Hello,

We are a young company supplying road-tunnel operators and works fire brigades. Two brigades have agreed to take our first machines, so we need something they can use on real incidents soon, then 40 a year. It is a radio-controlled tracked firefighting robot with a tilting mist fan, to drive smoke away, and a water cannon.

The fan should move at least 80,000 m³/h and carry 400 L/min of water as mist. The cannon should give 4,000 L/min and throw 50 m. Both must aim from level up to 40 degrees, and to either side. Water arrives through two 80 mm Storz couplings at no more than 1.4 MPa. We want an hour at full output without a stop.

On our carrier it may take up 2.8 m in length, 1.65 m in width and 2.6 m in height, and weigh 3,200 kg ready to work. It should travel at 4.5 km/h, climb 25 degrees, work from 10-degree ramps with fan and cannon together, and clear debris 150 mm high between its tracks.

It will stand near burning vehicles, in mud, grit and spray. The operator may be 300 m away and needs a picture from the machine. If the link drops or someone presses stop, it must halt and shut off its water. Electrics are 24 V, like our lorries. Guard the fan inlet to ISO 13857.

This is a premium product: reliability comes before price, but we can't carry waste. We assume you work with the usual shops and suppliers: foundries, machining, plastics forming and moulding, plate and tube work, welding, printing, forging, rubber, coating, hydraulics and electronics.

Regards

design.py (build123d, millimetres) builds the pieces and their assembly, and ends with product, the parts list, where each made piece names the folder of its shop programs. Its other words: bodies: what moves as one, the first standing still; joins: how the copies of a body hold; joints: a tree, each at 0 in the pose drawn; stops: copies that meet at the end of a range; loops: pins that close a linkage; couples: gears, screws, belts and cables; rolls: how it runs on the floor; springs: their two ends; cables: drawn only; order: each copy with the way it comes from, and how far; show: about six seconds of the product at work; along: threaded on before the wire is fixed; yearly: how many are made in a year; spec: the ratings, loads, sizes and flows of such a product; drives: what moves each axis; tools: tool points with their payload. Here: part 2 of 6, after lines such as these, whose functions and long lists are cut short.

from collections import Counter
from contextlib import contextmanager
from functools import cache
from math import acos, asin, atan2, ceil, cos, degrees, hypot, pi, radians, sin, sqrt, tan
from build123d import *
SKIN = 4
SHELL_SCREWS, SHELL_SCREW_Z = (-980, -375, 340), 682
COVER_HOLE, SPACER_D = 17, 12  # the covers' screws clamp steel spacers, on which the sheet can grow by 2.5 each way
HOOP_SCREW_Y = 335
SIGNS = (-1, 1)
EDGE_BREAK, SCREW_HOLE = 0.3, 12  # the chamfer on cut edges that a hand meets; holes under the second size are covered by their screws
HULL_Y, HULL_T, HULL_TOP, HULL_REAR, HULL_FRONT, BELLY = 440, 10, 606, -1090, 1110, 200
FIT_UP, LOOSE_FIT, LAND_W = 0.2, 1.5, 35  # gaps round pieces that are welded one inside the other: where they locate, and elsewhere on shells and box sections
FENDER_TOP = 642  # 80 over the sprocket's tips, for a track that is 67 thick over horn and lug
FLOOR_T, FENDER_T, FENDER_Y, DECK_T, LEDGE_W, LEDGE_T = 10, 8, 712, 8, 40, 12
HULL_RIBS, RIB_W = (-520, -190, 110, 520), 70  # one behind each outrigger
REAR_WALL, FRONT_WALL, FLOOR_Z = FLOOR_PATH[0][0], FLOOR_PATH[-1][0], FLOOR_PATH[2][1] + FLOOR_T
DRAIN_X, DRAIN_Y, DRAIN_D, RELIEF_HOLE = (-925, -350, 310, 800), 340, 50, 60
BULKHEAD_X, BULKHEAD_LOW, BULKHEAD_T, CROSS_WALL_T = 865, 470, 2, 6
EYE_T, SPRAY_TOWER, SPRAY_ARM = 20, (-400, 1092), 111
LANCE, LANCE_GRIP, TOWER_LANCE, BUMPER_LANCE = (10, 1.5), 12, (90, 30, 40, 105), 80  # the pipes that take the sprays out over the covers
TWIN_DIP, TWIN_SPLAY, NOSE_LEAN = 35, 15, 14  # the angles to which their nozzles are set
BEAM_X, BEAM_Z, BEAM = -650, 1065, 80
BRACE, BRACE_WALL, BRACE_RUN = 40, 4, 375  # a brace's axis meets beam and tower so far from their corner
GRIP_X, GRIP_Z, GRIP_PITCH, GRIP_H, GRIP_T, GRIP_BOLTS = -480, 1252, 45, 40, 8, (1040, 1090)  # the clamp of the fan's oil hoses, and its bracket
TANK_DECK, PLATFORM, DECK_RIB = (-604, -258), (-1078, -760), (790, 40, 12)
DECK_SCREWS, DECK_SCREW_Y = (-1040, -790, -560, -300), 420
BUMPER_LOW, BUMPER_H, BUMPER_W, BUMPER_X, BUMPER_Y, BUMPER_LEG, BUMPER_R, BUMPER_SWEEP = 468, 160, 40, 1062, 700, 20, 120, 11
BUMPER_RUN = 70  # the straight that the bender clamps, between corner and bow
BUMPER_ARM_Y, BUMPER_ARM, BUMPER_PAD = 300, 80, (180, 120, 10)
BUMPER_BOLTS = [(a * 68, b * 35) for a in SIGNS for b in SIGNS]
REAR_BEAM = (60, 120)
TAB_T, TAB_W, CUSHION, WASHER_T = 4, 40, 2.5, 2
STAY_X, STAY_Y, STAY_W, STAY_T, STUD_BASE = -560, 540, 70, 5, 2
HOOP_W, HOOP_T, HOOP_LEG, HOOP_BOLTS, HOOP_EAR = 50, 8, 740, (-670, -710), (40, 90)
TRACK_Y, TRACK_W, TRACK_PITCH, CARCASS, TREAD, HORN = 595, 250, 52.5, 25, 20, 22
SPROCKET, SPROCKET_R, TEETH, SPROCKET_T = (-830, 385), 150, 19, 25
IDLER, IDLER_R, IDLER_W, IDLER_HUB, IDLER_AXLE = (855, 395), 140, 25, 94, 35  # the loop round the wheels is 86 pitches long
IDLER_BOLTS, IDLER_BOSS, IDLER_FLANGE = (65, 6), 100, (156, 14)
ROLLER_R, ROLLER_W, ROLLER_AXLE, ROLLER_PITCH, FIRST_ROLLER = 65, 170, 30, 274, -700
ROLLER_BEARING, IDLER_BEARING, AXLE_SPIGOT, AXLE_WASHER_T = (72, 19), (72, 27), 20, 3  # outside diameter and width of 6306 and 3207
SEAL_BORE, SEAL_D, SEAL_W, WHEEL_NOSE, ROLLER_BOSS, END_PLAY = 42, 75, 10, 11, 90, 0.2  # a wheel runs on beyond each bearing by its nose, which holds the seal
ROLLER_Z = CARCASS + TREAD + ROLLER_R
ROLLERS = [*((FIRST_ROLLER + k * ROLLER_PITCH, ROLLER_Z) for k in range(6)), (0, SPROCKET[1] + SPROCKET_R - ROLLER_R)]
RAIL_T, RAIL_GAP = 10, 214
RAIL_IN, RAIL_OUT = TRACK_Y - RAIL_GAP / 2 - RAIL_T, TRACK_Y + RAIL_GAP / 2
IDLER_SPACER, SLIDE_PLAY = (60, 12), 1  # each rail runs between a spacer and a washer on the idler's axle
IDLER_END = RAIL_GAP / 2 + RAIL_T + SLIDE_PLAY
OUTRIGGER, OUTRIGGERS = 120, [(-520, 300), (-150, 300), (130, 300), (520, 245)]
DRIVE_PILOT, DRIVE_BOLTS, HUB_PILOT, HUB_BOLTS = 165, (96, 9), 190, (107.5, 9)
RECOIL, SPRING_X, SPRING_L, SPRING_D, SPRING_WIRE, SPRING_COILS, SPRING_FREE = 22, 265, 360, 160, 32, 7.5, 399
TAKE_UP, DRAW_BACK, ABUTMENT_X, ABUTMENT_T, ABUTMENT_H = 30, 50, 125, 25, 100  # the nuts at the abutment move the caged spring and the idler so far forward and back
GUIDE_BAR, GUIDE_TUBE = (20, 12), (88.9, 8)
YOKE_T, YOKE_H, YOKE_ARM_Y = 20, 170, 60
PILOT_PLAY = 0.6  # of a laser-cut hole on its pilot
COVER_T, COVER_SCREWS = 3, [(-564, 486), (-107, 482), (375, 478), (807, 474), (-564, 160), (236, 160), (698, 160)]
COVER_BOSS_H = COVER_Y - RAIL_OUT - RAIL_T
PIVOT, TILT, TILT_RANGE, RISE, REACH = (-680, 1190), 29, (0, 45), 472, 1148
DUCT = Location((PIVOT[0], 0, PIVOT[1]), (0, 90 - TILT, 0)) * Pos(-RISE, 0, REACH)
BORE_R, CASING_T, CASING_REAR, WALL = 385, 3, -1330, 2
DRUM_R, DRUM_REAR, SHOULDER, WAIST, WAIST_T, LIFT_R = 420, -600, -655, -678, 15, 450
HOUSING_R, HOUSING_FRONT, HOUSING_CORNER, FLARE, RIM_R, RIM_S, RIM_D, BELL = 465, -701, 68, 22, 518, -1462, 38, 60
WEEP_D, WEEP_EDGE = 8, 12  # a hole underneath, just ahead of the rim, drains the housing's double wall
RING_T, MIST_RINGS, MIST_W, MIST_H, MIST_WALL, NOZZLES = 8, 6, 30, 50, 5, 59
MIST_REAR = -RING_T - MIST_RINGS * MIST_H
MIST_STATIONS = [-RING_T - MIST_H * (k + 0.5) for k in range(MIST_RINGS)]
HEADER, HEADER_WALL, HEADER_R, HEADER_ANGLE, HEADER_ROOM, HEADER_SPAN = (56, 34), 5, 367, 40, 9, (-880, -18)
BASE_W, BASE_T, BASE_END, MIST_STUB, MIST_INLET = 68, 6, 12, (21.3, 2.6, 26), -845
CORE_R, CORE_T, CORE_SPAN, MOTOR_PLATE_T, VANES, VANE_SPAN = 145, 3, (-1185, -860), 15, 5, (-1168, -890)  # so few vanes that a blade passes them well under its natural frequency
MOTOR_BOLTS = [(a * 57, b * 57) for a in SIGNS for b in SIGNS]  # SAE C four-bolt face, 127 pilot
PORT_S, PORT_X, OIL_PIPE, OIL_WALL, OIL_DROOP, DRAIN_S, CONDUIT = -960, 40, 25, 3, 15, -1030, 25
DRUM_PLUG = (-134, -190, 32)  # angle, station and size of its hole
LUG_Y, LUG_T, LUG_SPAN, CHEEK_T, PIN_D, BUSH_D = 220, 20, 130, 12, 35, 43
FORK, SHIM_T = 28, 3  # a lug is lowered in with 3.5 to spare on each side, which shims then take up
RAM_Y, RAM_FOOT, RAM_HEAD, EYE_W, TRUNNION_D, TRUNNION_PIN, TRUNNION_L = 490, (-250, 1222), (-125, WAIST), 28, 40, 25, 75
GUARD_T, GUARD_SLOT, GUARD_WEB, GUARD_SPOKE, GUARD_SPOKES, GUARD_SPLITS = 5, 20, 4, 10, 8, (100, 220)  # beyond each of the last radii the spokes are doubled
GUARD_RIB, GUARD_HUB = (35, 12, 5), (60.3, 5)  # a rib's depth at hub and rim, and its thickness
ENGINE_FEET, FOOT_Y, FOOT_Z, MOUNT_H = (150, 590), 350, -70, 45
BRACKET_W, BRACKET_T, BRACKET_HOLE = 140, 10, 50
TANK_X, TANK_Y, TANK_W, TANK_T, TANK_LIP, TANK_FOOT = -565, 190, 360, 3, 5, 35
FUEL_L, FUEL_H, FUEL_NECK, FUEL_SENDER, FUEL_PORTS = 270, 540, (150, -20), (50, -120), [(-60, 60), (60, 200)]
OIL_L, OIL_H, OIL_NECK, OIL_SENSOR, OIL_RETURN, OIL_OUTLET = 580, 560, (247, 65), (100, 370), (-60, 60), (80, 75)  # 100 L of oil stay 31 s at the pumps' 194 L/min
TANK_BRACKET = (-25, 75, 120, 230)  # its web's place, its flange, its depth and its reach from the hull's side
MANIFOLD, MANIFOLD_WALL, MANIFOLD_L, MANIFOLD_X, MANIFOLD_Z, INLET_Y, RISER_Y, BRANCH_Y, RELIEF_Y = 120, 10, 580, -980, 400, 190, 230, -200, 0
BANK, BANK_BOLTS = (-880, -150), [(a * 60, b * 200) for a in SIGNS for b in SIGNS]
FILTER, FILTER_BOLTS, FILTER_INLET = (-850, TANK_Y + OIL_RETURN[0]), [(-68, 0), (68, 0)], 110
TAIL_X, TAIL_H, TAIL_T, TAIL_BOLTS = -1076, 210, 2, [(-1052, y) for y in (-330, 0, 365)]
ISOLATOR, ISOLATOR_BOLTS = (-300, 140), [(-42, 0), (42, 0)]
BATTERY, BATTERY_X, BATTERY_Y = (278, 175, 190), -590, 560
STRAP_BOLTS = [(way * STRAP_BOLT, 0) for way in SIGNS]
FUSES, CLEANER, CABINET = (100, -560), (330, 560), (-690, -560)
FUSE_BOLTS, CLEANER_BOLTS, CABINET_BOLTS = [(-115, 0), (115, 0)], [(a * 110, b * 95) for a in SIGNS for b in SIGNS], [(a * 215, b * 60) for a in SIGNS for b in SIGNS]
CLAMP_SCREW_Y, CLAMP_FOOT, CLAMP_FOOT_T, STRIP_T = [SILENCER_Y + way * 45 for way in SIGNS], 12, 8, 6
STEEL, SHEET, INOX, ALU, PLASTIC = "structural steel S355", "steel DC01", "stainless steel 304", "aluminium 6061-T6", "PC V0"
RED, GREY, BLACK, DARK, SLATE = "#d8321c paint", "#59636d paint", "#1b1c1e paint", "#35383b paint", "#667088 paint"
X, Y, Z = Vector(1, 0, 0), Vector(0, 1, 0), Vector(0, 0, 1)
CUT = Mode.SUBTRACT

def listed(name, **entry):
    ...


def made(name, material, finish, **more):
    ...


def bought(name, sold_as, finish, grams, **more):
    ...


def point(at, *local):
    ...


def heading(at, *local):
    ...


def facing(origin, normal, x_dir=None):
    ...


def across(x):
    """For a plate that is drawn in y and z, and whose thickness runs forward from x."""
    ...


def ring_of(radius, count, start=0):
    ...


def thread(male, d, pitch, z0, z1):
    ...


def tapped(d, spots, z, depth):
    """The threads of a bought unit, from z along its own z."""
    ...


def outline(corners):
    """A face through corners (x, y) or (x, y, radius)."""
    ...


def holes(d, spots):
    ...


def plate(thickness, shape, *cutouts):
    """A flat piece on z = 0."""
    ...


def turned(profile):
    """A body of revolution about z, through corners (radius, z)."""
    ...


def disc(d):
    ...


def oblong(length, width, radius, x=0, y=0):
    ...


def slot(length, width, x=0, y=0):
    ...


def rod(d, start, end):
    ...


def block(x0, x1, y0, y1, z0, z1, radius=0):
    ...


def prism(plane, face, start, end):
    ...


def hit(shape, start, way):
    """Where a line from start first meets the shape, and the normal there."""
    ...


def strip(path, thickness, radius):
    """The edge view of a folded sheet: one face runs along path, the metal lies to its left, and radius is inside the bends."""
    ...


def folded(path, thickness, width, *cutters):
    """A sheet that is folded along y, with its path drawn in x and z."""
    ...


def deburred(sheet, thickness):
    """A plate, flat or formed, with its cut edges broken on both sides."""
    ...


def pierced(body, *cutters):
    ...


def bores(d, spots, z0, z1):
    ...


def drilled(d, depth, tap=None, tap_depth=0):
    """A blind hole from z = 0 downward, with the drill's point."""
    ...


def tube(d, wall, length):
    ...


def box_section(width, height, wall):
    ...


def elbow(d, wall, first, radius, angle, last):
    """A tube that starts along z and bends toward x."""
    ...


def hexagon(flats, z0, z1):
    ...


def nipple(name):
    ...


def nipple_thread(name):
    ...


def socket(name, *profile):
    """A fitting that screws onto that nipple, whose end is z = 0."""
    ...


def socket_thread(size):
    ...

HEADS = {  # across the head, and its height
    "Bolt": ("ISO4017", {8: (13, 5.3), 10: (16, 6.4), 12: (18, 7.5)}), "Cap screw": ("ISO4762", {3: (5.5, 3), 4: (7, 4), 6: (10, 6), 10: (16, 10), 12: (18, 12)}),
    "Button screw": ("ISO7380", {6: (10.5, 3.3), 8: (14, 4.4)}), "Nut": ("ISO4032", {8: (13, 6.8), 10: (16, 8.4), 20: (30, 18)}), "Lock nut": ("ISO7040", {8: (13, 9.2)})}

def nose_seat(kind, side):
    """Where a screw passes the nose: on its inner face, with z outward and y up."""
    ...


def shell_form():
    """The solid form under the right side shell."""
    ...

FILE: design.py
def grommet(bore, hole, groove):
    """Its groove is centred on z = 0, between the flange and the tapered lip that is pushed through."""
    r, z = hole / 2, groove / 2
    return turned([(bore / 2, z + 3), (r + 2, z + 3), (r + 3, z), (r, z), (r, -z), (r + 0.8, -z), (r - 0.5, -z - 3), (bore / 2, -z - 3)])


@bought("Lead grommet", "rubber grommet 7 x 12 x 2", "black rubber", 2, material="rubber EPDM")
def make_lead_grommet():
    return grommet(7, 12, BULKHEAD_T)


def fender(side, taps):
    inner = HULL_Y + HULL_T
    shape = [(HULL_REAR, inner), (1172, inner), (1148, 610, 20), (1070, 698, 20), (915, 698), (900, FENDER_Y), (HULL_REAR, FENDER_Y, 15)]
    return plate(FENDER_T, outline([(x, side * y, *r) for x, y, *r in shape]), *holes(8, taps))


def around(centre, spots):
    return [(centre[0] + x, centre[1] + y) for x, y in spots]


@made("Right fender", STEEL, BLACK)
def make_right_fender():
    return fender(-1, around(CABINET, CABINET_BOLTS) + around(FUSES, FUSE_BOLTS))


@made("Left fender", STEEL, BLACK)
def make_left_fender():
    return fender(1, around(CLEANER, CLEANER_BOLTS) + around((BATTERY_X, BATTERY_Y), STRAP_BOLTS))


@made("Rear beam", STEEL, BLACK)
def make_rear_beam():
    return plate(2 * FENDER_Y, box_section(*REAR_BEAM, 5))


@made("Beam cheek", STEEL, BLACK)
def make_beam_cheek():
    rear = HULL_REAR - REAR_BEAM[0] - 8
    return plate(6, outline([(rear, HULL_TOP + 4, 6), (rear, 468, 6), (-1105, 468, 10), (-1010, 580, 10), (-1010, HULL_TOP + 4, 6)]))


@made("Pivot beam", STEEL, BLACK)
def make_pivot_beam():
    return plate(2 * HULL_Y, box_section(BEAM, BEAM, 6))


BRACE_L = BRACE_RUN * sqrt(2)


@made("Tower brace", STEEL, BLACK)
def make_tower_brace():
    """Two of them make a triangle under the beam, which takes the fan's sway down to the fenders."""
    with BuildPart() as part:
        extrude(Pos(0, 0, -BRACE) * box_section(BRACE, BRACE, BRACE_WALL), BRACE_L + 2 * BRACE, dir=Z)
        split(bisect_by=Plane(Rot(0, -45, 0)))
        split(bisect_by=Plane(Location((0, 0, BRACE_L), (0, 45, 0))), keep=Keep.BOTTOM)
        add(rod(6, (0, 0, BRACE), (0, BRACE, BRACE)), mode=CUT)  # vent
    return part.part


@made("Hose bracket", STEEL, "zinc steel")
def make_hose_bracket():
    low, high = GRIP_BOLTS[0] - 20, GRIP_Z + GRIP_PITCH
    return plate(GRIP_T, oblong(50, high - low, 8, GRIP_X, (low + high) / 2), *holes(8, [(GRIP_X, z) for z in (*GRIP_BOLTS, GRIP_Z)]))


@bought("Twin clamp", "twin hose clamp DIN 3015-3 for two 30 hoses, with cover plate", "aluminium", 190)
def make_twin_clamp():
    seats = [rod(30, (-20, way * GRIP_PITCH / 2, GRIP_H / 2), (20, way * GRIP_PITCH / 2, GRIP_H / 2)) for way in SIGNS]
    return pierced(plate(GRIP_H + 3, oblong(30, 80, 3), disc(9)), *seats)


PIN_BOLTS = [(0, -27), (0, 27)]


@made("Pivot cheek", STEEL, BLACK)
def make_pivot_cheek():
    (x, z), top, rear = PIVOT, BEAM_Z + BEAM / 2, BEAM_X - BEAM / 2
    shape = outline([(rear + BEAM - 12, top), (x + 34, z + 42, 32), (x - 46, z + 42, 32), (rear - 16, top - 60), (rear, top - 60), (rear, top)])
    return plate(CHEEK_T, shape, *holes(PIN_D, [PIVOT]), *holes(8, around(PIVOT, PIN_BOLTS)))


@made("Tower rib", STEEL, BLACK)
def make_tower_rib():
    top = RAM_FOOT[1] - TRUNNION_D / 2
    return plate(12, outline([(0, 420), (0, top), (42, top), (60, top - 100), (60, 640), (20, 420)]))


@made("Hull rib", STEEL, BLACK)
def make_hull_rib():
    top = HULL_TOP - LEDGE_T
    return plate(HULL_T, outline([(0, FLOOR_Z), (RIB_W, FLOOR_Z), (RIB_W, 400, 40), (25, top), (0, top)]))


@made("Trunnion", STEEL, RED)
def make_trunnion():
    r, pin, end = TRUNNION_D / 2, TRUNNION_PIN / 2 - 0.03, EYE_W + 1
    body = turned([(0, -TRUNNION_L), (r - 1, -TRUNNION_L), (r, 1 - TRUNNION_L), (r, 0), (pin, 0), (pin, end - 1), (pin - 1, end), (0, end)])
    return pierced(body, Pos(0, 0, end) * drilled(10.2, 30, 12, 24))


@made("End washer", INOX, "stainless steel")
def make_end_washer():
    return plate(5, disc(46), disc(13))


@made("Ledge", STEEL, BLACK)
def make_ledge():
    return plate(LEDGE_T, outline([(REAR_WALL + 20, -LEDGE_W / 2), (TANK_DECK[1], -LEDGE_W / 2), (TANK_DECK[1], LEDGE_W / 2), (REAR_WALL + 20, LEDGE_W / 2)]), *holes(10, [(x, 0) for x in DECK_SCREWS]))


@made("Engine bracket", STEEL, BLACK)
def make_engine_bracket():
    """Its top is z = 0, and the hull's side lies toward +x."""
    wall = HULL_Y - FOOT_Y
    return folded([(wall, -90), (wall, 0), (-45, 0)], BRACKET_T, BRACKET_W, *bores(10, [(0, -BRACKET_HOLE), (0, BRACKET_HOLE)], -15, 5))


def tab(height, lean):
    """The screw enters at the origin along -x, turned down by lean; the foot lies height below."""
    s, t = sin(radians(lean)), tan(radians(lean))
    return folded([(height * t - 48, -height), (height * t, -height), (-14 * t, 14)], TAB_T, TAB_W, rod(9, (5, 0, 5 * t), (-10, 0, -10 * t)))


def nose_tab_pose(kind, side):
    """Place, height and lean of the tab behind a screw of the nose."""
    seat = nose_seat(kind, side) * Pos(0, 0, -CUSHION)
    normal = heading(seat, 0, 0, 1)
    return facing(seat.position, Z, (normal.X, normal.Y, 0)), seat.position.Z - FENDER_TOP, degrees(asin(normal.Z))


@made("Shell tab", STEEL, BLACK)
def make_shell_tab():
    return tab(SHELL_SCREW_Z - FENDER_TOP, 0)


@made("Side nose tab", STEEL, BLACK)
def make_side_nose_tab():
    return tab(*nose_tab_pose("side", 1)[1:])


@made("Front nose tab", STEEL, BLACK)
def make_front_nose_tab():
    return tab(*nose_tab_pose("front", 1)[1:])


@cache
def stud_seat(side):
    """Under the shoulder of a side shell, with z outward."""
    spot, normal = hit(shell_form(), (STAY_X, -STAY_Y, 2000), -Z)
    spot, normal = (Vector(v.X, -side * v.Y, v.Z) for v in (spot, normal))
    return facing(spot - normal * 0.3, normal)


def stay_pose(side):
    """Place and lean of the stay under that stud."""
    normal = heading(stud_seat(side), 0, 0, 1)
    return facing(point(stud_seat(side), 0, 0, -STUD_BASE), (normal.X, 0, normal.Z), side * Y), asin(abs(normal.Y))


@made("Shell stay", STEEL, BLACK)
def make_shell_stay():
    """A fork that the shell's stud slides into, on a leg from the hull's side."""
    at, lean = stay_pose(1)
    wall, (c, s) = HULL_Y + HULL_T - at.position.Y, (cos(lean), sin(lean))
    knee = 28 * s + (wall + 28 * c) * c / s
    fork = Rot(0, degrees(lean), 0) * prism(Plane.XY, slot(70, 10, 30), -STAY_T - 1, 1)
    return folded([(22 * c, -22 * s), (-28 * c, 28 * s), (wall, knee), (wall, knee - 50)], STAY_T, STAY_W, fork)


@bought("Shell stud", "stainless bonding stud M8 x 16 on a 24 base", "stainless steel", 14, material=INOX, threads=[thread(True, 8, 1.25, -STUD_BASE, -STUD_BASE - 16)])
def make_shell_stud():
    return turned([(0, 0), (12, 0), (12, -STUD_BASE), (4, -STUD_BASE), (4, -STUD_BASE - 16), (0, -STUD_BASE - 16)])


@bought("Cushion", "self-adhesive rubber washer 12 x 26 x 3", "black rubber", 1, material="rubber EPDM")
def make_cushion():
    return plate(CUSHION + 0.4, disc(26), disc(SPACER_D))


@bought("Cover spacer", "stainless spacer 8.4 x 12 x 6.5", "stainless steel", 3, material=INOX)
def make_cover_spacer():
    return plate(CUSHION + SKIN, disc(SPACER_D), disc(8.4))


@bought("Hatch spacer", "stainless spacer 8.4 x 12 x 4", "stainless steel", 2, material=INOX)
def make_hatch_spacer():
    return plate(SKIN, disc(SPACER_D), disc(8.4))


@bought("Silencer spacer", "stainless spacer 8.4 x 20 x 12", "stainless steel", 25, material=INOX)
def make_silencer_spacer():
    """The silencer stands on the hoops, and touches the hood nowhere."""
    return plate(CLAMP_FOOT, disc(20), disc(8.4))


@bought("Thumb nut", "knurled nut DIN 467 M8, stainless", "stainless steel", 32, material=INOX, threads=[thread(False, 8, 1.25, 0, 8)])
def make_thumb_nut():
    return turned([(4, 0), (8, 0), (8, 2), (15, 2), (15, 8), (4, 8)])


LANCE_AT = facing((18, 0, 14), X, Z)  # in its union


@bought("Spray union", "wall union with M8 stud, swaged hose end DN6 and cutting ring for 10 pipe", "brass", 60, threads=[thread(True, 8, 1.25, 0, -8)])
def make_spray_union():
    with BuildPart() as part:
        add([rod(8, (0, 0, -8), (0, 0, 1)), block(-10, 10, -10, 10, 0, 24, 2), LANCE_AT * rod(13, (0, 0, -36), (0, 0, 0)), LANCE_AT * hexagon(17, -3, LANCE_GRIP)])
        add([LANCE_AT * rod(7, (0, 0, -36), (0, 0, 0)), LANCE_AT * rod(LANCE[0], (0, 0, 0), (0, 0, LANCE_GRIP))], mode=CUT)
    return part.part


@made("Tower lance", INOX, BLACK)
def make_tower_lance():
    return elbow(*LANCE, *TOWER_LANCE)


@made("Bumper lance", INOX, BLACK)
def make_bumper_lance():
    return tube(*LANCE, BUMPER_LANCE)


SWIVEL_Z, TIP_L = 12, 20


def spray_head(*tips):
    """On a lance that ends at z = 0. Each tip throws along its z, and fans out along its x."""
    tip = pierced(rod(11, (0, 0, 0), (0, 0, TIP_L)), block(-6, 6, -1, 1, TIP_L - 3, TIP_L))
    with BuildPart(mode=Mode.PRIVATE) as part:
        add([hexagon(17, -LANCE_GRIP, 3), rod(15, (0, 0, 0), (0, 0, SWIVEL_Z + 8)), *(Pos(0, 0, SWIVEL_Z) * at * tip for at in tips)])
        add([rod(LANCE[0], (0, 0, -LANCE_GRIP), (0, 0, 0)), rod(7, (0, 0, 0), (0, 0, SWIVEL_Z + 3))], mode=CUT)
        add([Pos(0, 0, SWIVEL_Z) * at * rod(2.5, (0, 0, 0), (0, 0, TIP_L - 2)) for at in tips], mode=CUT)
    return part.part


TWIN_TIPS = [Rot(0, -TOWER_LANCE[2], 0) * Rot(0, 0, way * (90 - TWIN_SPLAY)) * Rot(0, 90 + TWIN_DIP, 0) for way in SIGNS]


@bought("Twin spray nozzle", "double swivel nozzle with strainer and cutting ring for 10 pipe, two 80 degree flat fans of 12 L/min at 10 bar", "stainless steel", 70)
def make_twin_spray_nozzle():
    """While the supply hoses are charged it plays fore and aft along a shell's shoulder, from where the water runs down the flank"""
    return spray_head(*TWIN_TIPS)


@bought("Spray nozzle", "swivel nozzle with strainer and cutting ring for 10 pipe, 80 degree flat fan of 12 L/min at 10 bar", "stainless steel", 45)
def make_spray_nozzle():
    """It stands over the bumper's top, and plays up the nose and the hood"""
    return spray_head(Rot(NOSE_LEAN, 0, 0))


@bought("Cover washer", "wide stainless washer 8.4 x 24 x 2", "stainless steel", 6, material=INOX)
def make_cover_washer():
    return plate(WASHER_T, disc(24), disc(8.4))


@bought("Lamp washer", "wide stainless washer 10.5 x 30 x 2", "stainless steel", 10, material=INOX)
def make_lamp_washer():
    return plate(WASHER_T, disc(30), disc(10.5))


@made("Hood hoop", STEEL, BLACK)
def make_hood_hoop():
    """Drawn across the robot, under z = 0."""
    legs = [rod(11, (-HULL_Y - 5, 0, z), (HULL_Y + 5, 0, z)) for z in HOOP_BOLTS]
    return folded([(HULL_Y, -HOOP_LEG), (HULL_Y, 0), (-HULL_Y, 0), (-HULL_Y, -HOOP_LEG)], HOOP_T, HOOP_W, *legs, *bores(8, [(side * y, 0) for side in SIGNS for y in (HOOP_SCREW_Y, CLAMP_SCREW_Y[0])], -10, 5))


@made("Hoop ear", STEEL, BLACK)
def make_hoop_ear():
    """It takes the outer screw of a silencer's foot."""
    (width, leg), y = HOOP_EAR, CLAMP_SCREW_Y[1]
    return folded([(y + 18, 0), (HULL_Y, 0), (HULL_Y, -leg)], HOOP_T, width, *bores(8, [(y, 0)], -10, 5))


BUMPER_BOW = (BUMPER_Y - BUMPER_R * (1 - sin(radians(BUMPER_SWEEP))) - BUMPER_RUN * cos(radians(BUMPER_SWEEP))) / sin(radians(BUMPER_SWEEP))
BUMPER_CENTRE = BUMPER_X + BUMPER_LEG + (BUMPER_R - BUMPER_BOW) * cos(radians(BUMPER_SWEEP)) + BUMPER_RUN * sin(radians(BUMPER_SWEEP))


@made("Bumper", "mild steel S235", GREY)
def make_bumper():
    with BuildPart() as part:
        with BuildLine():
            leg = Line((BUMPER_X, -BUMPER_Y), (BUMPER_X + BUMPER_LEG, -BUMPER_Y))
            corner = JernArc(leg @ 1, leg % 1, BUMPER_R, 90 - BUMPER_SWEEP)
            straight = PolarLine(corner @ 1, BUMPER_RUN, 90 - BUMPER_SWEEP)
            bow = JernArc(straight @ 1, straight % 1, BUMPER_BOW, 2 * BUMPER_SWEEP)
            straight = PolarLine(bow @ 1, BUMPER_RUN, 90 + BUMPER_SWEEP)
            corner = JernArc(straight @ 1, straight % 1, BUMPER_R, 90 - BUMPER_SWEEP)
            Line(corner @ 1, (BUMPER_X, BUMPER_Y))
        sweep(across(BUMPER_X) * Pos(-BUMPER_Y, 0) * box_section(BUMPER_W, BUMPER_H, 4))
    return part.part


@made("Bumper cap", "mild steel S235", GREY)
def make_bumper_cap():
    return plate(3, oblong(BUMPER_W - 2, BUMPER_H - 2, 7))


def bumper_inside(y):
    return BUMPER_CENTRE + sqrt((BUMPER_BOW - BUMPER_W / 2) ** 2 - y ** 2)


ARM_START = FRONT_WALL + BUMPER_PAD[2]
ARM_L = (bumper_inside(BUMPER_ARM_Y - BUMPER_ARM / 2) + bumper_inside(BUMPER_ARM_Y + BUMPER_ARM / 2)) / 2 - ARM_START
ARM_MITRE = degrees(asin(BUMPER_ARM_Y / (BUMPER_BOW - BUMPER_W / 2)))


@made("Bumper arm", STEEL, GREY)
def make_bumper_arm():
    with BuildPart() as part:
        extrude(box_section(BUMPER_ARM, BUMPER_ARM, 6), ARM_L + 20, dir=Z)
        split(bisect_by=Plane(Location((0, 0, ARM_L), (0, ARM_MITRE, 0))), keep=Keep.BOTTOM)
        add(rod(8, (0, 0, SPRAY_ARM), (-BUMPER_ARM, 0, SPRAY_ARM)), mode=CUT)
    return part.part


@made("Bumper pad", STEEL, GREY)
def make_bumper_pad():
    return plate(BUMPER_PAD[2], oblong(*BUMPER_PAD[:2], 10), disc(20), *holes(11, BUMPER_BOLTS))


def deck_bolts(span):
    return [(x, side * DECK_SCREW_Y) for x in DECK_SCREWS for side in SIGNS if span[0] < x < span[1]]


def deck(span, *cutouts):
    return plate(DECK_T, oblong(span[1] - span[0], 2 * HULL_Y - 2, 6, sum(span) / 2), *holes(11, deck_bolts(span)), *cutouts)


FUEL_BOLTS = [(x, way * 120) for x in (-22, FUEL_L + 20) for way in SIGNS]
OIL_BOLTS = [*FUEL_BOLTS[:2], *((OIL_L + 20, y) for y in (50, 130))]


@made("Tank deck", STEEL, BLACK)
def make_tank_deck():
    bolts = around((TANK_X, -TANK_Y), FUEL_BOLTS) + around((TANK_X, TANK_Y), OIL_BOLTS[:2])
    suction = slot(110, 100, TANK_X + OIL_OUTLET[0] + 5, TANK_Y + OIL_OUTLET[1])
    return deck(TANK_DECK, suction, *holes(60, [(DRAIN_X[1], side * DRAIN_Y) for side in SIGNS]), *holes(8, bolts))


@made("Deck rib", STEEL, BLACK)
def make_deck_rib():
    length, depth, thickness = DECK_RIB
    half = [(length / 2, 0), (length / 2, -15), (length / 2 - 100, -depth)]
    return plate(thickness, outline(half + [(-y, z) for y, z in half[::-1]]))


@made("Tank bracket", STEEL, BLACK)
def make_tank_bracket():
    """Under the oil tank's front. Its top is z = 0."""
    x, flange, depth, reach = TANK_BRACKET
    return folded([(x + flange, 0), (x, 0), (x, -depth)], DECK_T, reach, *bores(8, around((TANK_X, TANK_Y - HULL_Y + reach / 2), OIL_BOLTS[2:]), -10, 5))


@made("Platform", STEEL, BLACK)
def make_platform():
    return deck(PLATFORM, *holes(112, [(MANIFOLD_X, RISER_Y)]), *holes(70, around(FILTER, [(0, FILTER_INLET)])), *holes(8, around(BANK, BANK_BOLTS) + around(FILTER, FILTER_BOLTS) + TAIL_BOLTS))


def tail_sheet():
    vents = [prism(Plane.YZ, slot(160, 14, y, z), -5, 10) for y in (-300, -100, 100, 300) for z in (50, 80, 110, 140, 170) if y != ISOLATOR[0] or z < 100]
    vents += [prism(Plane.YZ, cutout, -5, 10) for cutout in (*holes(52, [ISOLATOR]), *holes(9, around(ISOLATOR, ISOLATOR_BOLTS)))]
    path = [(40, TAIL_H), (0, TAIL_H), (0, 0), (40, 0)]
    return folded(path, TAIL_T, 790, *vents, *bores(9, [(x - TAIL_X, y) for x, y in TAIL_BOLTS], -5, 5), *bores(20, [(x - TAIL_X, y) for x, y in TAIL_BOLTS], TAIL_H - 5, TAIL_H + 5),
                  *bores(10.5, [(24, -200)], TAIL_H - 5, TAIL_H + 5))


@made("Tail panel", SHEET, GREY)
def make_tail_panel():
    return deburred(tail_sheet(), TAIL_T)


# ---------------------------------------------------------------- running gear
def rail(rear, *cutouts):
    """The axles' spigots lie in open seats, into which their load presses them."""
    x, z = IDLER
    jaw, back = IDLER_AXLE / 2 + 0.25, x - DRAW_BACK - IDLER_AXLE / 2
    front = [(712, 88, 20), (915, 325, 40), (925, z - jaw), (back, z - jaw, jaw - 0.2), (back, z + jaw, jaw - 0.2), (925, z + jaw), (880, 492, 50)]
    seats = [Pos(*spot) * Rot(0, 0, 90 if spot[1] > ROLLER_Z else -90) * slot(80, AXLE_SPIGOT + 0.4, 40 - AXLE_SPIGOT / 2) for spot in ROLLERS]
    return plate(RAIL_T, outline(front + rear), *seats, *cutouts)


def outer_rail_plate():
    spanner = [oblong(40, 100, 10, ABUTMENT_X + ABUTMENT_T / 2 + way * 38, IDLER[1] + 25) for way in SIGNS]  # the ways to the tension nuts
    return rail([(-650, 505, 10), (-650, 290, 60), (-790, 170, 20), (-745, 88, 20)], *spanner)


@made("Outer rail", STEEL, BLACK)
def make_outer_rail():
    return deburred(outer_rail_plate(), RAIL_T)


def inner_rail_plate():
    windows = [oblong(OUTRIGGER + 2 * LOOSE_FIT, OUTRIGGER + LOOSE_FIT, 14, x, z - LOOSE_FIT / 2) for x, z in OUTRIGGERS]  # it hangs on their tops
    return rail([(-620, 505), (-1105, 535, 130), (-745, 88, 20)], *windows, *holes(DRIVE_PILOT + PILOT_PLAY, [SPROCKET]), *holes(13, around(SPROCKET, ring_of(*DRIVE_BOLTS))))


@made("Inner rail", STEEL, BLACK)
def make_inner_rail():
    return deburred(inner_rail_plate(), RAIL_T)


@made("Outrigger", STEEL, BLACK)
def make_outrigger():
    return plate(RAIL_OUT - HULL_Y - HULL_T, box_section(OUTRIGGER, OUTRIGGER, 8))

@made("Drive collar", STEEL, BLACK)
def make_drive_collar():
    return tube(245, 8, RAIL_IN - HULL_Y - HULL_T)


@made("Abutment", STEEL, BLACK)
def make_abutment():
    """It stands on the third outrigger."""
    foot = OUTRIGGERS[2][1] + OUTRIGGER / 2 - IDLER[1]
    return plate(ABUTMENT_T, oblong(RAIL_GAP, ABUTMENT_H, 3, 0, foot + ABUTMENT_H / 2), disc(22))


@made("Spring guide", STEEL, BLACK)
def make_spring_guide():
    """Two of them meet at the end of the recoil."""
    return tube(*GUIDE_TUBE, (SPRING_L - RECOIL) / 2)


YOKE_BOLTS = [(a * (YOKE_ARM_Y + YOKE_T / 2), b * (YOKE_H / 2 - 15)) for a in SIGNS for b in SIGNS]
YOKE_X, NUT_H = SPRING_X + SPRING_L, HEADS["Nut"][1][20][1]
GUIDE_SPAN = (SPRING_X - YOKE_T - DRAW_BACK, YOKE_X + YOKE_T + TAKE_UP)


@made("Guide bar", STEEL, BLACK)
def make_guide_bar():
    width, thickness = GUIDE_BAR
    return plate(thickness, oblong(GUIDE_SPAN[1] - GUIDE_SPAN[0] + 20, width, 6, sum(GUIDE_SPAN) / 2))


def slider(*cutouts):
    """A plate that runs between the rails, on their guide bars."""
    notches = [oblong(2 * GUIDE_BAR[1] + 2, GUIDE_BAR[0] + 2, 1, way * RAIL_GAP / 2) for way in SIGNS]
    return plate(YOKE_T, oblong(RAIL_GAP - 2, YOKE_H, 6), *notches, *cutouts)


@made("Spring seat", STEEL, BLACK)
def make_spring_seat():
    return slider(disc(20))


@made("Yoke plate", STEEL, BLACK)
def make_yoke_plate():
    return slider(disc(21), *holes(13.5, YOKE_BOLTS))


@made("Yoke arm", STEEL, BLACK)
def make_yoke_arm():
    rear, half = YOKE_X + YOKE_T - IDLER[0], YOKE_H / 2
    arm = plate(YOKE_T, outline([(rear, -half), (rear + 45, -half), (42, -38, 30), (42, 38, 30), (rear + 45, half), (rear, half)]), disc(IDLER_AXLE + 0.3))
    return pierced(arm, *(facing((rear, y, YOKE_T / 2), -X) * drilled(10.2, 30, 12, 24) for y in {y for _, y in YOKE_BOLTS}))


@made("Recoil spring", "spring steel", BLACK)
def make_recoil_spring():
    return tube(SPRING_D, SPRING_WIRE, SPRING_L)


TIE_L, TIE_FRONT = 615, YOKE_X + YOKE_T + 2 * NUT_H + 4


@listed("Tension rod", bought=f"ROD M20x{TIE_L}")
def make_tension_rod():
    return rod(20, (0, 0, -TIE_L), (0, 0, 0))


def wheel_bore(half, seat, width, through):
    """From the far end back to the near one: at each a seal's seat and a bearing's, 0.02 tight, with lead-ins."""
    r, seal, step_z, floor_z = seat / 2 - 0.01, SEAL_D / 2 - 0.01, half - SEAL_W, half - WHEEL_NOSE - width
    end = [(seal + 0.8, half), (seal, half - 0.8), (seal, step_z), (r + 0.5, step_z), (r, step_z - 0.8), (r, floor_z), (through / 2, floor_z)]
    return end + [(a, -z) for a, z in end[::-1]]


def idler_blank():
    half, r, seat = IDLER_HUB / 2 + WHEEL_NOSE, IDLER_BOSS / 2, -IDLER_W / 2
    rim, back = IDLER_FLANGE[0] / 2, seat - IDLER_FLANGE[1]
    return turned([(r - 1, -half), (r, 1 - half), (r, back), (rim, back), (rim, seat), (r, seat), (r, half - 1), (r - 1, half)] + wheel_bore(half, *IDLER_BEARING, 64))


@made("Idler", "steel C45", BLACK)
def make_idler():
    return pierced(idler_blank(), *bores(10, ring_of(*IDLER_BOLTS), -IDLER_HUB, 0))


@made("Idler disc", "steel C45", BLACK)
def make_idler_disc():
    return plate(IDLER_W, disc(2 * IDLER_R), disc(IDLER_BOSS + PILOT_PLAY), *holes(11, ring_of(*IDLER_BOLTS)))


def axle(d, collar, half, seat, spigot=0):
    """The bearings' seats are 0.01 over, and the ends that they pass 0.1 under. A spigot ends just short of the rail's outer face."""
    r, tip = d / 2, -half - RAIL_T + 0.5
    end = [(0, tip), (spigot / 2 - 0.5, tip), (spigot / 2, tip + 0.5), (spigot / 2, -half)] if spigot else [(0, -half)]
    end += [(r - 1, -half), (r - 0.05, 1 - half), (r - 0.05, -seat[1] - 1), (r + 0.005, -seat[1]), (r + 0.005, -seat[0]), (collar / 2, -seat[0])]
    return turned(end + [(a, -z) for a, z in end[::-1]])


@made("Idler axle", "alloy steel 42CrMo4", "blackened steel")
def make_idler_axle():
    shaft = axle(IDLER_AXLE, 42, IDLER_END, (IDLER_HUB / 2 - IDLER_BEARING[1], IDLER_HUB / 2))
    return pierced(shaft, *(facing((0, 0, way * IDLER_END), way * Z) * drilled(10.2, 34, 12, 28) for way in SIGNS))


@made("Idler spacer", STEEL, BLACK)
def make_idler_spacer():
    """It takes the idler's side thrust into one rail, and the washer on the axle's far end takes it into the other."""
    return tube(*IDLER_SPACER, RAIL_GAP / 2 - SLIDE_PLAY - YOKE_ARM_Y - YOKE_T)


def axle_collar(axle_d, length):
    """It carries a seal's sleeve, and bears on the bearing's inner ring alone. Retaining compound closes its bore."""
    r, bore = SEAL_BORE / 2 + 0.01, axle_d / 2 + 0.02
    return turned([(bore, 0), (r, 0), (r, length - 1.5), (r - 0.8, length), (bore, length)])


@made("Idler collar", INOX, "stainless steel")
def make_idler_collar():
    return axle_collar(IDLER_AXLE, YOKE_ARM_Y - IDLER_HUB / 2)


@made("Roller collar", INOX, "stainless steel")
def make_roller_collar():
    """The horns' side thrust goes from the roller's shoulder through the bearing and this collar into the rail: 9.6 kN are 16 MPa on its end."""
    return axle_collar(ROLLER_AXLE, (RAIL_GAP - ROLLER_W - END_PLAY) / 2)


@made("Roller", "steel C45", BLACK)
def make_roller():
    half, nose = ROLLER_W / 2, ROLLER_W / 2 + WHEEL_NOSE
    end = [(ROLLER_BOSS / 2 - 1, -nose), (ROLLER_BOSS / 2, 1 - nose), (ROLLER_BOSS / 2, -half), (ROLLER_R - 2, -half), (ROLLER_R, 2 - half), (ROLLER_R, -40), (ROLLER_R - HORN - 3, -40)]
    return turned(end + [(r, -z) for r, z in end[::-1]] + wheel_bore(nose, *ROLLER_BEARING, 62))


@made("Roller axle", "steel C45", "blackened steel")
def make_roller_axle():
    """With the whole robot on one roller a side it bends at 95 MPa, and a bearing has 6.9 kN of its static 16."""
    shaft = axle(ROLLER_AXLE, 38, RAIL_GAP / 2, (ROLLER_W / 2 - ROLLER_BEARING[1], ROLLER_W / 2), AXLE_SPIGOT)
    return pierced(shaft, *(facing((0, 0, way * (RAIL_GAP / 2 + RAIL_T - 0.5)), way * Z) * drilled(10.2, 34, 12, 28) for way in SIGNS))


@bought("Axle washer", "hardened washer 13 x 30 x 3", "blackened steel", 13, material="steel C45")
def make_axle_washer():
    return plate(AXLE_WASHER_T, disc(30), disc(13))


# Both rings of a wheel's bearings are pressed, so they have C4 clearance
@bought("Roller bearing inner", "ball bearing 6306-2RS C4, 30 x 72 x 19", "steel", 120)
def make_roller_bearing_inner():
    return plate(ROLLER_BEARING[1], disc(44.6), disc(ROLLER_AXLE))


@bought("Roller bearing outer", "ball bearing 6306-2RS C4, 30 x 72 x 19", "steel", 230)
def make_roller_bearing_outer():
    return plate(ROLLER_BEARING[1], disc(ROLLER_BEARING[0]), disc(44.8))


@bought("Idler bearing inner", "double-row ball bearing 3207-2RS C4, 35 x 72 x 27", "steel", 150)
def make_idler_bearing_inner():
    return plate(IDLER_BEARING[1], disc(47), disc(IDLER_AXLE))


@bought("Idler bearing outer", "double-row ball bearing 3207-2RS C4, 35 x 72 x 27", "steel", 290)
def make_idler_bearing_outer():
    return plate(IDLER_BEARING[1], disc(IDLER_BEARING[0]), disc(47.2))


WHEEL_SEAL = "cassette seal 42 x 75 x 10 for mud and water, grease-packed, with three lips and its own running sleeve"


@bought("Wheel seal case", WHEEL_SEAL, "blackened steel", 70)
def make_wheel_seal_case():
    return plate(SEAL_W, disc(SEAL_D), disc(SEAL_BORE + 8.2))


@bought("Wheel seal sleeve", WHEEL_SEAL, "stainless steel", 30)
def make_wheel_seal_sleeve():
    return plate(SEAL_W, disc(SEAL_BORE + 8), disc(SEAL_BORE))


TRAVEL = "hydraulic travel drive: 22 cm3 piston motor, planetary gearbox 37:1, counterbalance valve, spring brake with release shuttle, speed pickup, 3000 N m at 26 MPa"
DRIVE_FACE = RAIL_IN + RAIL_T
HUB_FACE = TRACK_Y - SPROCKET_T / 2 - DRIVE_FACE


@bought("Travel motor", TRAVEL, DARK, 21000, threads=tapped(12, ring_of(*DRIVE_BOLTS), 0, 18))
def make_travel_motor():
    with BuildPart() as part:
        add(turned([(0, -120), (70, -120), (75, -20), (DRIVE_PILOT / 2 - 1, -12), (DRIVE_PILOT / 2, -11), (DRIVE_PILOT / 2, 0), (108, 0), (108, 18), (84, 18), (84, 52), (50, 52), (50, 130), (0, 130)]))
        add(block(-55, 55, -45, 45, -165, -119, 6))
        add(bores(12, ring_of(*DRIVE_BOLTS), 0, 18), mode=CUT)
    return part.part


@bought("Travel hub", TRAVEL, BLACK, 24000, threads=tapped(12, ring_of(*HUB_BOLTS), HUB_FACE - 20, 20))
def make_travel_hub():
    r = HUB_PILOT / 2
    hub = turned([(50.05, 52.1), (96, 52.1), (96, HUB_FACE - 20), (120, HUB_FACE - 20), (120, HUB_FACE), (r, HUB_FACE), (r, 195, 6), (70, 195), (68, 203), (0, 203), (0, 130.1), (50.05, 130.1)])
    return pierced(hub, *bores(12, ring_of(*HUB_BOLTS), HUB_FACE - 20, HUB_FACE))


@made("Sprocket", "steel C45", BLACK)
def make_sprocket():
    pitch, tip, corners = pi / TEETH, SPROCKET_R + 19, []
    root = (SPROCKET_R - 0.1 - 11.5 * sin(pitch)) / cos(pitch)  # the track's cores lie on the flats between the teeth
    for k in range(TEETH):
        for along, half, radius in ((root, -11.5, 4), (tip, -4.5, 3), (tip, 4.5, 3), (root, 11.5, 4)):
            corner = Vector(along, half).rotate(Axis.Z, 90 + 360 * k / TEETH)
            corners.append((corner.X, corner.Y, radius))
    return plate(SPROCKET_T, outline(corners), disc(HUB_PILOT + PILOT_PLAY), *holes(13, ring_of(*HUB_BOLTS)))


WHEELS = [(*SPROCKET, SPROCKET_R), (*ROLLERS[0], ROLLER_R), (*ROLLERS[5], ROLLER_R), (*IDLER, IDLER_R)]


def track_loop(grow):
    """The face that a band round the wheels encloses, grown outward."""
    normals = [atan2(b[1] - a[1], b[0] - a[0]) - acos((a[2] - b[2]) / hypot(b[0] - a[0], b[1] - a[1])) for a, b in zip(WHEELS, WHEELS[1:] + WHEELS[:1])]
    corners = []
    for (x, z, r), a, b in zip(WHEELS, normals[-1:] + normals, normals):
        reach = (r + grow) / (1 + cos(b - a))
        corners.append((x + reach * (cos(a) + cos(b)), z + reach * (sin(a) + sin(b)), r + grow))
    return outline(corners)


@bought("Track", "rubber track 250 x 52.5 x 86, steel cores and cords, flame-retardant", "black rubber", 92000, material="rubber")
def make_track():
    cords = TEETH * TRACK_PITCH / (2 * pi) - SPROCKET_R
    line = track_loop(cords).outer_wire()
    count, start = round(line.length / TRACK_PITCH), line.param_at_point((SPROCKET[0], SPROCKET[1] + SPROCKET_R + cords, 0))

    def link(k):
        u = (start + k / count) % 1
        spot, ahead = line.position_at(u), line.tangent_at(u)
        out = ahead.cross(Z) if ahead.cross(Z).dot(spot - Vector(0, 300)) > 0 else Z.cross(ahead)
        return facing(spot - out * cords, Z, out.cross(Z))

    half, top = TRACK_W / 2, CARCASS + TREAD
    lug = outline([(-17, CARCASS - 3), (17, CARCASS - 3), (11, top + 1), (-11, top + 1)])
    horn = outline([(-10, 2), (-5, -HORN), (5, -HORN), (10, 2)])
    lugs = [link(k + 0.5) * prism(Plane.XY, lug, *((-half, half - 45) if k % 2 else (45 - half, half))) for k in range(count)]
    with BuildPart() as part:
        extrude(track_loop(CARCASS) - track_loop(0), half, both=True)
        add(lugs)
        add(prism(Plane.XY, track_loop(top), -TRACK_W, TRACK_W), mode=Mode.INTERSECT)
        add([link(k + 0.5) * prism(Plane.XY, horn, *span) for k in range(count) for span in ((-36, -18), (18, 36))])
        add([link(k) * block(-15, 15, -3, CARCASS + 2, -16, 16) for k in range(count)], mode=CUT)
    return part.part


@made("Track cover", SHEET, SLATE)
def make_track_cover():
    shape = outline([(-779, 137, 10), (787, 137, 14), (976, 383, 125), (891, 513, 30), (-693, 525, 6), (-693, 324, 40), (-804, 215, 14)])
    return plate(COVER_T, shape, *holes(9, COVER_SCREWS))


@made("Cover boss", "mild steel S235", BLACK)
def make_cover_boss():
    return turned([(4, 0), (11, 0), (11, COVER_BOSS_H - 0.5), (10.5, COVER_BOSS_H), (4, COVER_BOSS_H)])


# ---------------------------------------------------------------- fan
CASING_R = BORE_R + CASING_T
CASING_FRONT = MIST_REAR


def radial(angle, s, radius):
    """On the duct, with z pointing outward and x along the duct."""
    return Rot(0, 0, angle) * facing((radius, 0, s), X, Z)


def shell_ports(radius):
    """Angle, station and size of the holes that the motor's lines pass in a rolled wall."""
    lean = degrees(asin(PORT_X / radius))
    return [(-90 - lean, PORT_S, OIL_PIPE + 5), (-90 + lean, PORT_S, OIL_PIPE + 5), (-90, DRAIN_S, CONDUIT + 1)]


INLET_HOLE = 44
CASING_HOLES = [*shell_ports(BORE_R), (HEADER_ANGLE, MIST_INLET, INLET_HOLE + 2)]
DRUM_HOLES = [DRUM_PLUG, *((0, s, 22) for s in MIST_STATIONS)]  # the row is for the rings' drain valves, over the apron


def rolled(radius, wall, span, ports=()):
    with BuildPart(mode=Mode.PRIVATE) as part:
        with BuildSketch(Plane.XY.offset(span[0])):
            Circle(radius)
            Circle(radius - wall, mode=CUT)
        extrude(amount=span[1] - span[0])
        for angle, s, d in ports:
            add(radial(angle, s, radius) * rod(d, (0, 0, -20), (0, 0, 5)), mode=CUT)
    return part.part


def landed(radius, way):
    """A round edge outside (1) or inside (-1) a shell of that radius. It stands clear but for six lands, which the fitter dresses to the shell."""
    with BuildSketch(mode=Mode.PRIVATE) as sketch:
        for k in range(3):
            Rectangle(3 * radius, LAND_W, rotation=60 * k)
        lands = sketch.sketch_local
    clear, close = disc(2 * (radius + way * LOOSE_FIT)), disc(2 * radius + way * FIT_UP)
    return clear - (lands - close) if way > 0 else clear + (lands & close)


@made("Fan casing", "mild steel S235", DARK)
def make_fan_casing():
    return rolled(CASING_R, CASING_T, (CASING_REAR, CASING_FRONT), CASING_HOLES)


@made("Core drum", "mild steel S235", DARK)
def make_core_drum():
    return rolled(CORE_R, CORE_T, CORE_SPAN, shell_ports(CORE_R))


@made("Front drum", SHEET, RED, inside=DARK)
def make_front_drum():
    return rolled(DRUM_R, WALL, (DRUM_REAR, -RING_T), DRUM_HOLES)


@bought("Drum plug", "rubber blanking grommet for a 32 hole", "black rubber", 6, material="rubber EPDM")
def make_drum_plug():
    r, groove = DRUM_PLUG[2] / 2, WALL + 0.4
    return turned([(0, 3), (r + 4, 2), (r + 5, 0), (r, 0), (r, -groove), (r + 0.8, -groove), (r - 0.5, -groove - 2), (0, -groove - 2)])


@made("Guide vane", "mild steel S235", DARK)
def make_guide_vane():
    rear, front = VANE_SPAN
    tip, close, clear = front - 90, BORE_R - FIT_UP / 2, BORE_R - LOOSE_FIT
    lands = [(close, rear), (close, rear + LAND_W), (clear, rear + LAND_W + 5), (clear, tip - LAND_W - 5), (close, tip - LAND_W), (close, tip)]
    return plate(4, outline([(CORE_R + 0.1, rear), *lands, (CORE_R + 0.1, front)]))


@made("Motor plate", STEEL, DARK)
def make_motor_plate():
    return plate(MOTOR_PLATE_T, landed(CORE_R - CORE_T, -1), disc(127 + PILOT_PLAY), *holes(12, MOTOR_BOLTS))


CORE_SCREWS = ring_of(128, 4)


@made("Core ring", STEEL, DARK)
def make_core_ring():
    return plate(RING_T, landed(CORE_R - CORE_T, -1), disc(228), *holes(8, CORE_SCREWS))


@made("Core cover", SHEET, DARK)
def make_core_cover():
    return plate(WALL, disc(2 * CORE_R), *holes(9, CORE_SCREWS))


@made("Housing frame", STEEL, "steel")
def make_housing_frame():
    return plate(RING_T, landed(HOUSING_R - WALL, -1), landed(CASING_R, 1), *holes(40, ring_of((HOUSING_R + CASING_R) / 2, 18, 10)))


@made("Drum frame", STEEL, "steel")
def make_drum_frame():
    return plate(RING_T, landed(DRUM_R - WALL, -1), landed(CASING_R, 1))


@made("Mouth ring", INOX, "stainless steel")
def make_mouth_ring():
    with BuildPart() as part:
        add(plate(RING_T, disc(2 * DRUM_R), disc(2 * BORE_R)))
        chamfer(part.faces().sort_by(Axis.Z)[-1].edges(), EDGE_BREAK)
    return part.part


def waist_plate():
    x, root, tip, r = RAM_HEAD[0], RAM_Y - EYE_W / 2 - 0.5 - TRUNNION_L, RAM_Y - 24, TRUNNION_D / 2 + 0.2
    ear = [(-290, 280), (x - 40, tip, 10), (x - r, tip), (x - r, root), (x + r, root), (x + r, tip - 14), (x + 34, tip - 14, 6), (0, 400), (0, 280)]
    with BuildPart() as part:
        with BuildSketch():
            Circle(CASING_R + 20)
            for side in SIGNS:
                add(outline([(a, side * b, *more) for a, b, *more in ear]))
            add(outline([(-CASING_R, -75), (-LIFT_R - 34, -30, 28), (-LIFT_R - 34, 30, 28), (-CASING_R, 75)]))  # the eye by which the fan is lifted
            add(holes(28, [(-LIFT_R, 0)]), mode=CUT)
            add(landed(CASING_R, 1), mode=CUT)
        extrude(amount=WAIST_T)
    return part.part


@made("Waist ring", STEEL, RED)
def make_waist_ring():
    return deburred(waist_plate(), WAIST_T)


def spun(path, radius):
    """A wall whose inner face runs along path (radius, z), with each corner's inner radius."""
    ways = [(Vector(b) - Vector(a)).normalized() for a, b in zip(path, path[1:])]
    inner, outer = [], []
    for corner, a, b, r in zip(path, [ways[0], *ways], [*ways, ways[-1]], [0, *radius, 0]):
        other = Vector(corner) + (a + b).cross(Z) * (WALL / (1 + a.dot(b)))
        inner.append((*corner, r) if r else corner)
        outer.append((other.X, other.Y, r + (WALL if a.cross(b).Z > 0 else -WALL)) if r else (other.X, other.Y))
    return turned(inner + outer[::-1])


SHOULDER_PATH = [(CASING_R + FIT_UP, 0), (DRUM_R - WALL, 0), (DRUM_R - WALL, DRUM_REAR - SHOULDER - WALL)], [26]
HOUSING_AT = DUCT * Pos(0, 0, HOUSING_FRONT - WALL) * Rot(180, 0, 0)
BELL_AT = DUCT * Pos(0, 0, CASING_REAR) * Rot(180, 0, 0)


def flare_path(radius, start, angle, reach):
    """A cylinder that flares by angle until it meets the rim tube, reach from its centre line."""
    a = radians(angle)
    r, z = RIM_R + reach * cos(a), start - RIM_S - reach * sin(a)
    return [(radius, z - (r - radius) / tan(a)), (r, z)]


HOUSING_PATH = [(CASING_R + FIT_UP, 0), (HOUSING_R - WALL, 0), *flare_path(HOUSING_R - WALL, HOUSING_FRONT - WALL, FLARE, RIM_D / 2 + 0.1)], [HOUSING_CORNER, 200]
BELL_PATH = [(BORE_R, 0), *flare_path(BORE_R, CASING_REAR, BELL, -RIM_D / 2 - WALL - 0.05)], [110]
HOUSING_HOLES = [*((facing((way * PORT_X, -HOUSING_R, PORT_S), -Y), OIL_PIPE + 7) for way in SIGNS), (radial(-90, DRAIN_S, HOUSING_R), CONDUIT + 7), (radial(HEADER_ANGLE, MIST_INLET, HOUSING_R), INLET_HOLE),
                 (radial(0, RIM_S, RIM_R) * Rot(0, FLARE, 0) * Pos(WEEP_EDGE, 0, RIM_D / 2 + WALL), WEEP_D)]


@made("Drum shoulder", SHEET, RED)
def make_drum_shoulder():
    return spun(*SHOULDER_PATH)


@made("Fan housing", SHEET, RED)
def make_fan_housing():
    return pierced(spun(*HOUSING_PATH), *(HOUSING_AT.inverse() * DUCT * at * rod(d, (0, 0, -15), (0, 0, 5)) for at, d in HOUSING_HOLES))


@made("Inlet bell", SHEET, RED)
def make_inlet_bell():
    return spun(*BELL_PATH)


GUARD_SCREWS = ring_of(RIM_R, GUARD_SPOKES, 180 / GUARD_SPOKES)


@made("Rim tube", "mild steel S235", RED)
def make_rim_tube():
    with BuildPart() as part:
        revolve(Plane.XZ * Pos(RIM_R, 0) * Rot(0, 0, 270) * (disc(RIM_D) - disc(RIM_D - 6)), Axis.Z)
        add(bores(9, GUARD_SCREWS, -RIM_D, -8), mode=CUT)
    return part.part


RIVET_FLANGE = 1


@bought("Rivet nut", "blind rivet nut M6, 9 x 15, flat head", "zinc steel", 4, threads=[thread(False, 6, 1, -6, -15)])
def make_rivet_nut():
    return turned([(3.2, 0), (6.5, 0), (6.5, -RIVET_FLANGE), (4.5, -RIVET_FLANGE), (4.5, -15), (3, -15), (3, -6), (3.2, -6)])


@made("Inlet guard", STEEL, BLACK)
def make_inlet_guard():
    """75 % of it is open. The blades are over 120 behind its slots, as ISO 13857 asks for a width of 20. With its ribs it has 125 MPa under a palm's 300 N."""
    slots = []
    for r in range(60, RIM_R - 35, GUARD_SLOT + GUARD_WEB):
        with BuildSketch(mode=Mode.PRIVATE) as sketch:
            Circle(r + GUARD_SLOT)
            Circle(r, mode=CUT)
            for spokes, width in ((GUARD_SPOKES, GUARD_SPOKE), (GUARD_SPOKES * 2 ** sum(r > radius for radius in GUARD_SPLITS), GUARD_T)):
                with PolarLocations(RIM_R / 2, spokes, 180 / GUARD_SPOKES):
                    Rectangle(RIM_R, width, mode=CUT)
        slots += [face.outer_wire() for face in sketch.faces()]
    with BuildPart() as part:
        extrude(Face(Wire.make_circle(RIM_R + 10), slots + [hole.outer_wire() for hole in holes(6.6, GUARD_SCREWS)]), GUARD_T, dir=Z)
    return part.part


@made("Guard hub", STEEL, BLACK)
def make_guard_hub():
    return tube(*GUARD_HUB, GUARD_RIB[0])


def guard_rib_plate():
    """On edge on a wide spoke, from the hub to a screw."""
    (root, tip, thickness), hub, end = GUARD_RIB, GUARD_HUB[0] / 2, RIM_R - 12
    return plate(thickness, outline([(hub, 0), (end, 0), (end, tip, 6), (end / 2, root, 200), (hub, root)]))


@made("Guard rib", STEEL, BLACK)
def make_guard_rib():
    return deburred(guard_rib_plate(), GUARD_RIB[2])


NOZZLE_ANGLES = [HEADER_ANGLE + HEADER_ROOM + (360 - 2 * HEADER_ROOM) * k / (NOZZLES - 1) for k in range(NOZZLES)]


@made("Mist ring", INOX, "#4a4b48 paint")
def make_mist_ring():
    with BuildPart() as part:
        revolve(Plane.XZ * Pos(BORE_R + MIST_W / 2, 0) * box_section(MIST_W, MIST_H, MIST_WALL), Axis.Z)
        add([radial(angle, 0, BORE_R) * rod(d, (0, 0, -2), (0, 0, MIST_WALL + 3)) for angle, d in [(HEADER_ANGLE, 21.5), *((a, 5) for a in NOZZLE_ANGLES)]], mode=CUT)
        add(radial(0, 0, BORE_R + MIST_W) * rod(10, (0, 0, -MIST_WALL - 3), (0, 0, 2)), mode=CUT)
    return part.part


@bought("Mist nozzle", "hollow-cone mist nozzle M5 with sealing ring, 1.3 L/min at 20 bar", "stainless steel", 7, material=INOX, threads=[thread(True, 5, 0.8, 0, -6)])
def make_mist_nozzle():
    with BuildPart() as part:
        extrude(outline(ring_of(6.9, 6, 30)), 6, dir=Z)
        add(turned([(0, -6), (2.5, -6), (2.5, 0), (5, 0), (5, 9), (3, 13), (0, 13)]))
    return part.part


def drain_valve(d, flats):
    with BuildPart(mode=Mode.PRIVATE) as part:
        add([hexagon(flats, 0, flats), rod(d, (0, 0, -d / 2), (0, 0, 1))])
        add(rod(d / 2, (0, 0, flats / 2), (0, 0, flats)), mode=CUT)
    return part.part


@bought("Ring drain", "automatic drain valve M10 x 1 with sealing ring, shuts over 0.5 bar, 2.5 MPa", "stainless steel", 15, threads=[thread(True, 10, 1, 0, -5)])
def make_ring_drain():
    return drain_valve(10, 13)


@made("Mist stub", INOX, DARK)
def make_mist_stub():
    return tube(*MIST_STUB)


@made("Header base", INOX, DARK)
def make_header_base():
    strap = oblong(HEADER_SPAN[1] - HEADER_SPAN[0] + 2 * BASE_END, BASE_W, 6, sum(HEADER_SPAN) / 2)
    return plate(BASE_T, strap, *(slot(MIST_STUB[0] + 2 * LOOSE_FIT, MIST_STUB[0] + FIT_UP, s) for s in MIST_STATIONS), *holes(INLET_HOLE + FIT_UP, [(MIST_INLET, 0)]))


@made("Mist header", INOX, DARK)
def make_mist_header():
    """A channel, open toward +x, where it is welded onto its base."""
    half, height = HEADER[0] / 2, HEADER[1]
    with BuildPart() as part:
        extrude(Pos(0, 0, HEADER_SPAN[0]) * strip([(0, half), (-height, half), (-height, -half), (0, -half)], HEADER_WALL, 1.5 * HEADER_WALL), HEADER_SPAN[1] - HEADER_SPAN[0], dir=Z)
    return part.part


@made("Header cap", INOX, DARK)
def make_header_cap():
    half, height = HEADER[0] / 2 - 2, HEADER[1] - 2
    return plate(HEADER_WALL, outline([(0, half), (-height, half, 10), (-height, -half, 10), (0, -half)]))


@made("Mist inlet", INOX, "stainless steel", threads=nipple_thread("Mist inlet"))
def make_mist_inlet():
    return nipple("Mist inlet")


MIST_BEND = (8, 30, 90, 55)


@bought("Mist hose end", "swaged 90 degree hose end DN32, G1 1/4 swivel nut with gasket, 4 MPa", "stainless steel", 600, threads=socket_thread("G1 1/4"))
def make_mist_hose_end():
    first, radius, _, last = MIST_BEND
    with BuildPart() as part:
        add([socket("Mist inlet", (26, -20), (26, 6)), elbow(38, 3, *MIST_BEND), facing((radius + 10, 0, first + radius), X) * tube(48, 7, last - 10)])
    return part.part


@made("Saddle", STEEL, RED)
def make_saddle():
    foot = RISE - 7
    with BuildPart() as part:
        with BuildSketch():
            add(outline([(300, 350), (foot, LUG_Y + 30, 10), (foot, LUG_Y - 30, 10), (440, 110), (300, 110)]))
            Circle(HOUSING_R + 0.2, mode=CUT)
        extrude(amount=RING_T)
    return part.part


@made("Pivot lug", STEEL, RED)
def make_pivot_lug():
    half, top = LUG_SPAN / 2, RISE - sqrt(HOUSING_R ** 2 - (LUG_Y - LUG_T / 2) ** 2) - 0.3
    return plate(LUG_T, outline([(-half, top), (-half, 7), (-26, -40, 30), (26, -40, 30), (half, 7), (half, top)]), disc(BUSH_D))


@made("Pivot bush", "phosphor bronze", "bronze")
def make_pivot_bush():
    r, bore, half = BUSH_D / 2 + 0.04, PIN_D / 2, LUG_T / 2 + 0.5
    return turned([(bore + 0.5, -half), (r - 0.5, -half), (r, 1.5 - half), (r, half), (bore + 0.5, half), (bore, half - 0.5), (bore, 0.5 - half)])


@bought("Pivot shim", "bronze thrust washer 35.5 x 52 x 3", "bronze", 30, material="phosphor bronze")
def make_pivot_shim():
    return plate(SHIM_T, disc(52), disc(PIN_D + 0.5))


PIN_TAPER = 12  # it draws the bores into line
PIN_L, GREASE_Z = FORK + 2 * CHEEK_T + PIN_TAPER, -CHEEK_T - FORK / 2


@made("Pivot pin", "alloy steel 42CrMo4", "blackened steel")
def make_pivot_pin():
    r = PIN_D / 2 - 0.07  # the bush closes by 0.07 as it is pressed in
    grease_way = [Pos(0, 0, 8) * drilled(5, 11 - GREASE_Z, 6, 9), rod(3, (0, 0, GREASE_Z), (0, PIN_D, GREASE_Z))]
    return pierced(turned([(0, -PIN_L), (r - 4, -PIN_L), (r, PIN_TAPER - PIN_L), (r, 0), (36, 0), (36, 7), (35, 8), (0, 8)]), *bores(9, PIN_BOLTS, -1, 9), *grease_way)


@bought("Grease nipple", "grease nipple DIN 71412 A, M6", "zinc steel", 3, threads=[thread(True, 6, 1, 0, -6)])
def make_grease_nipple():
    with BuildPart() as part:
        extrude(outline(ring_of(4, 6)), 3, dir=Z)
        add(turned([(0, -6), (3, -6), (3, 3), (2.2, 5), (3.25, 7.5), (2, 10), (0, 10)]))
    return part.part
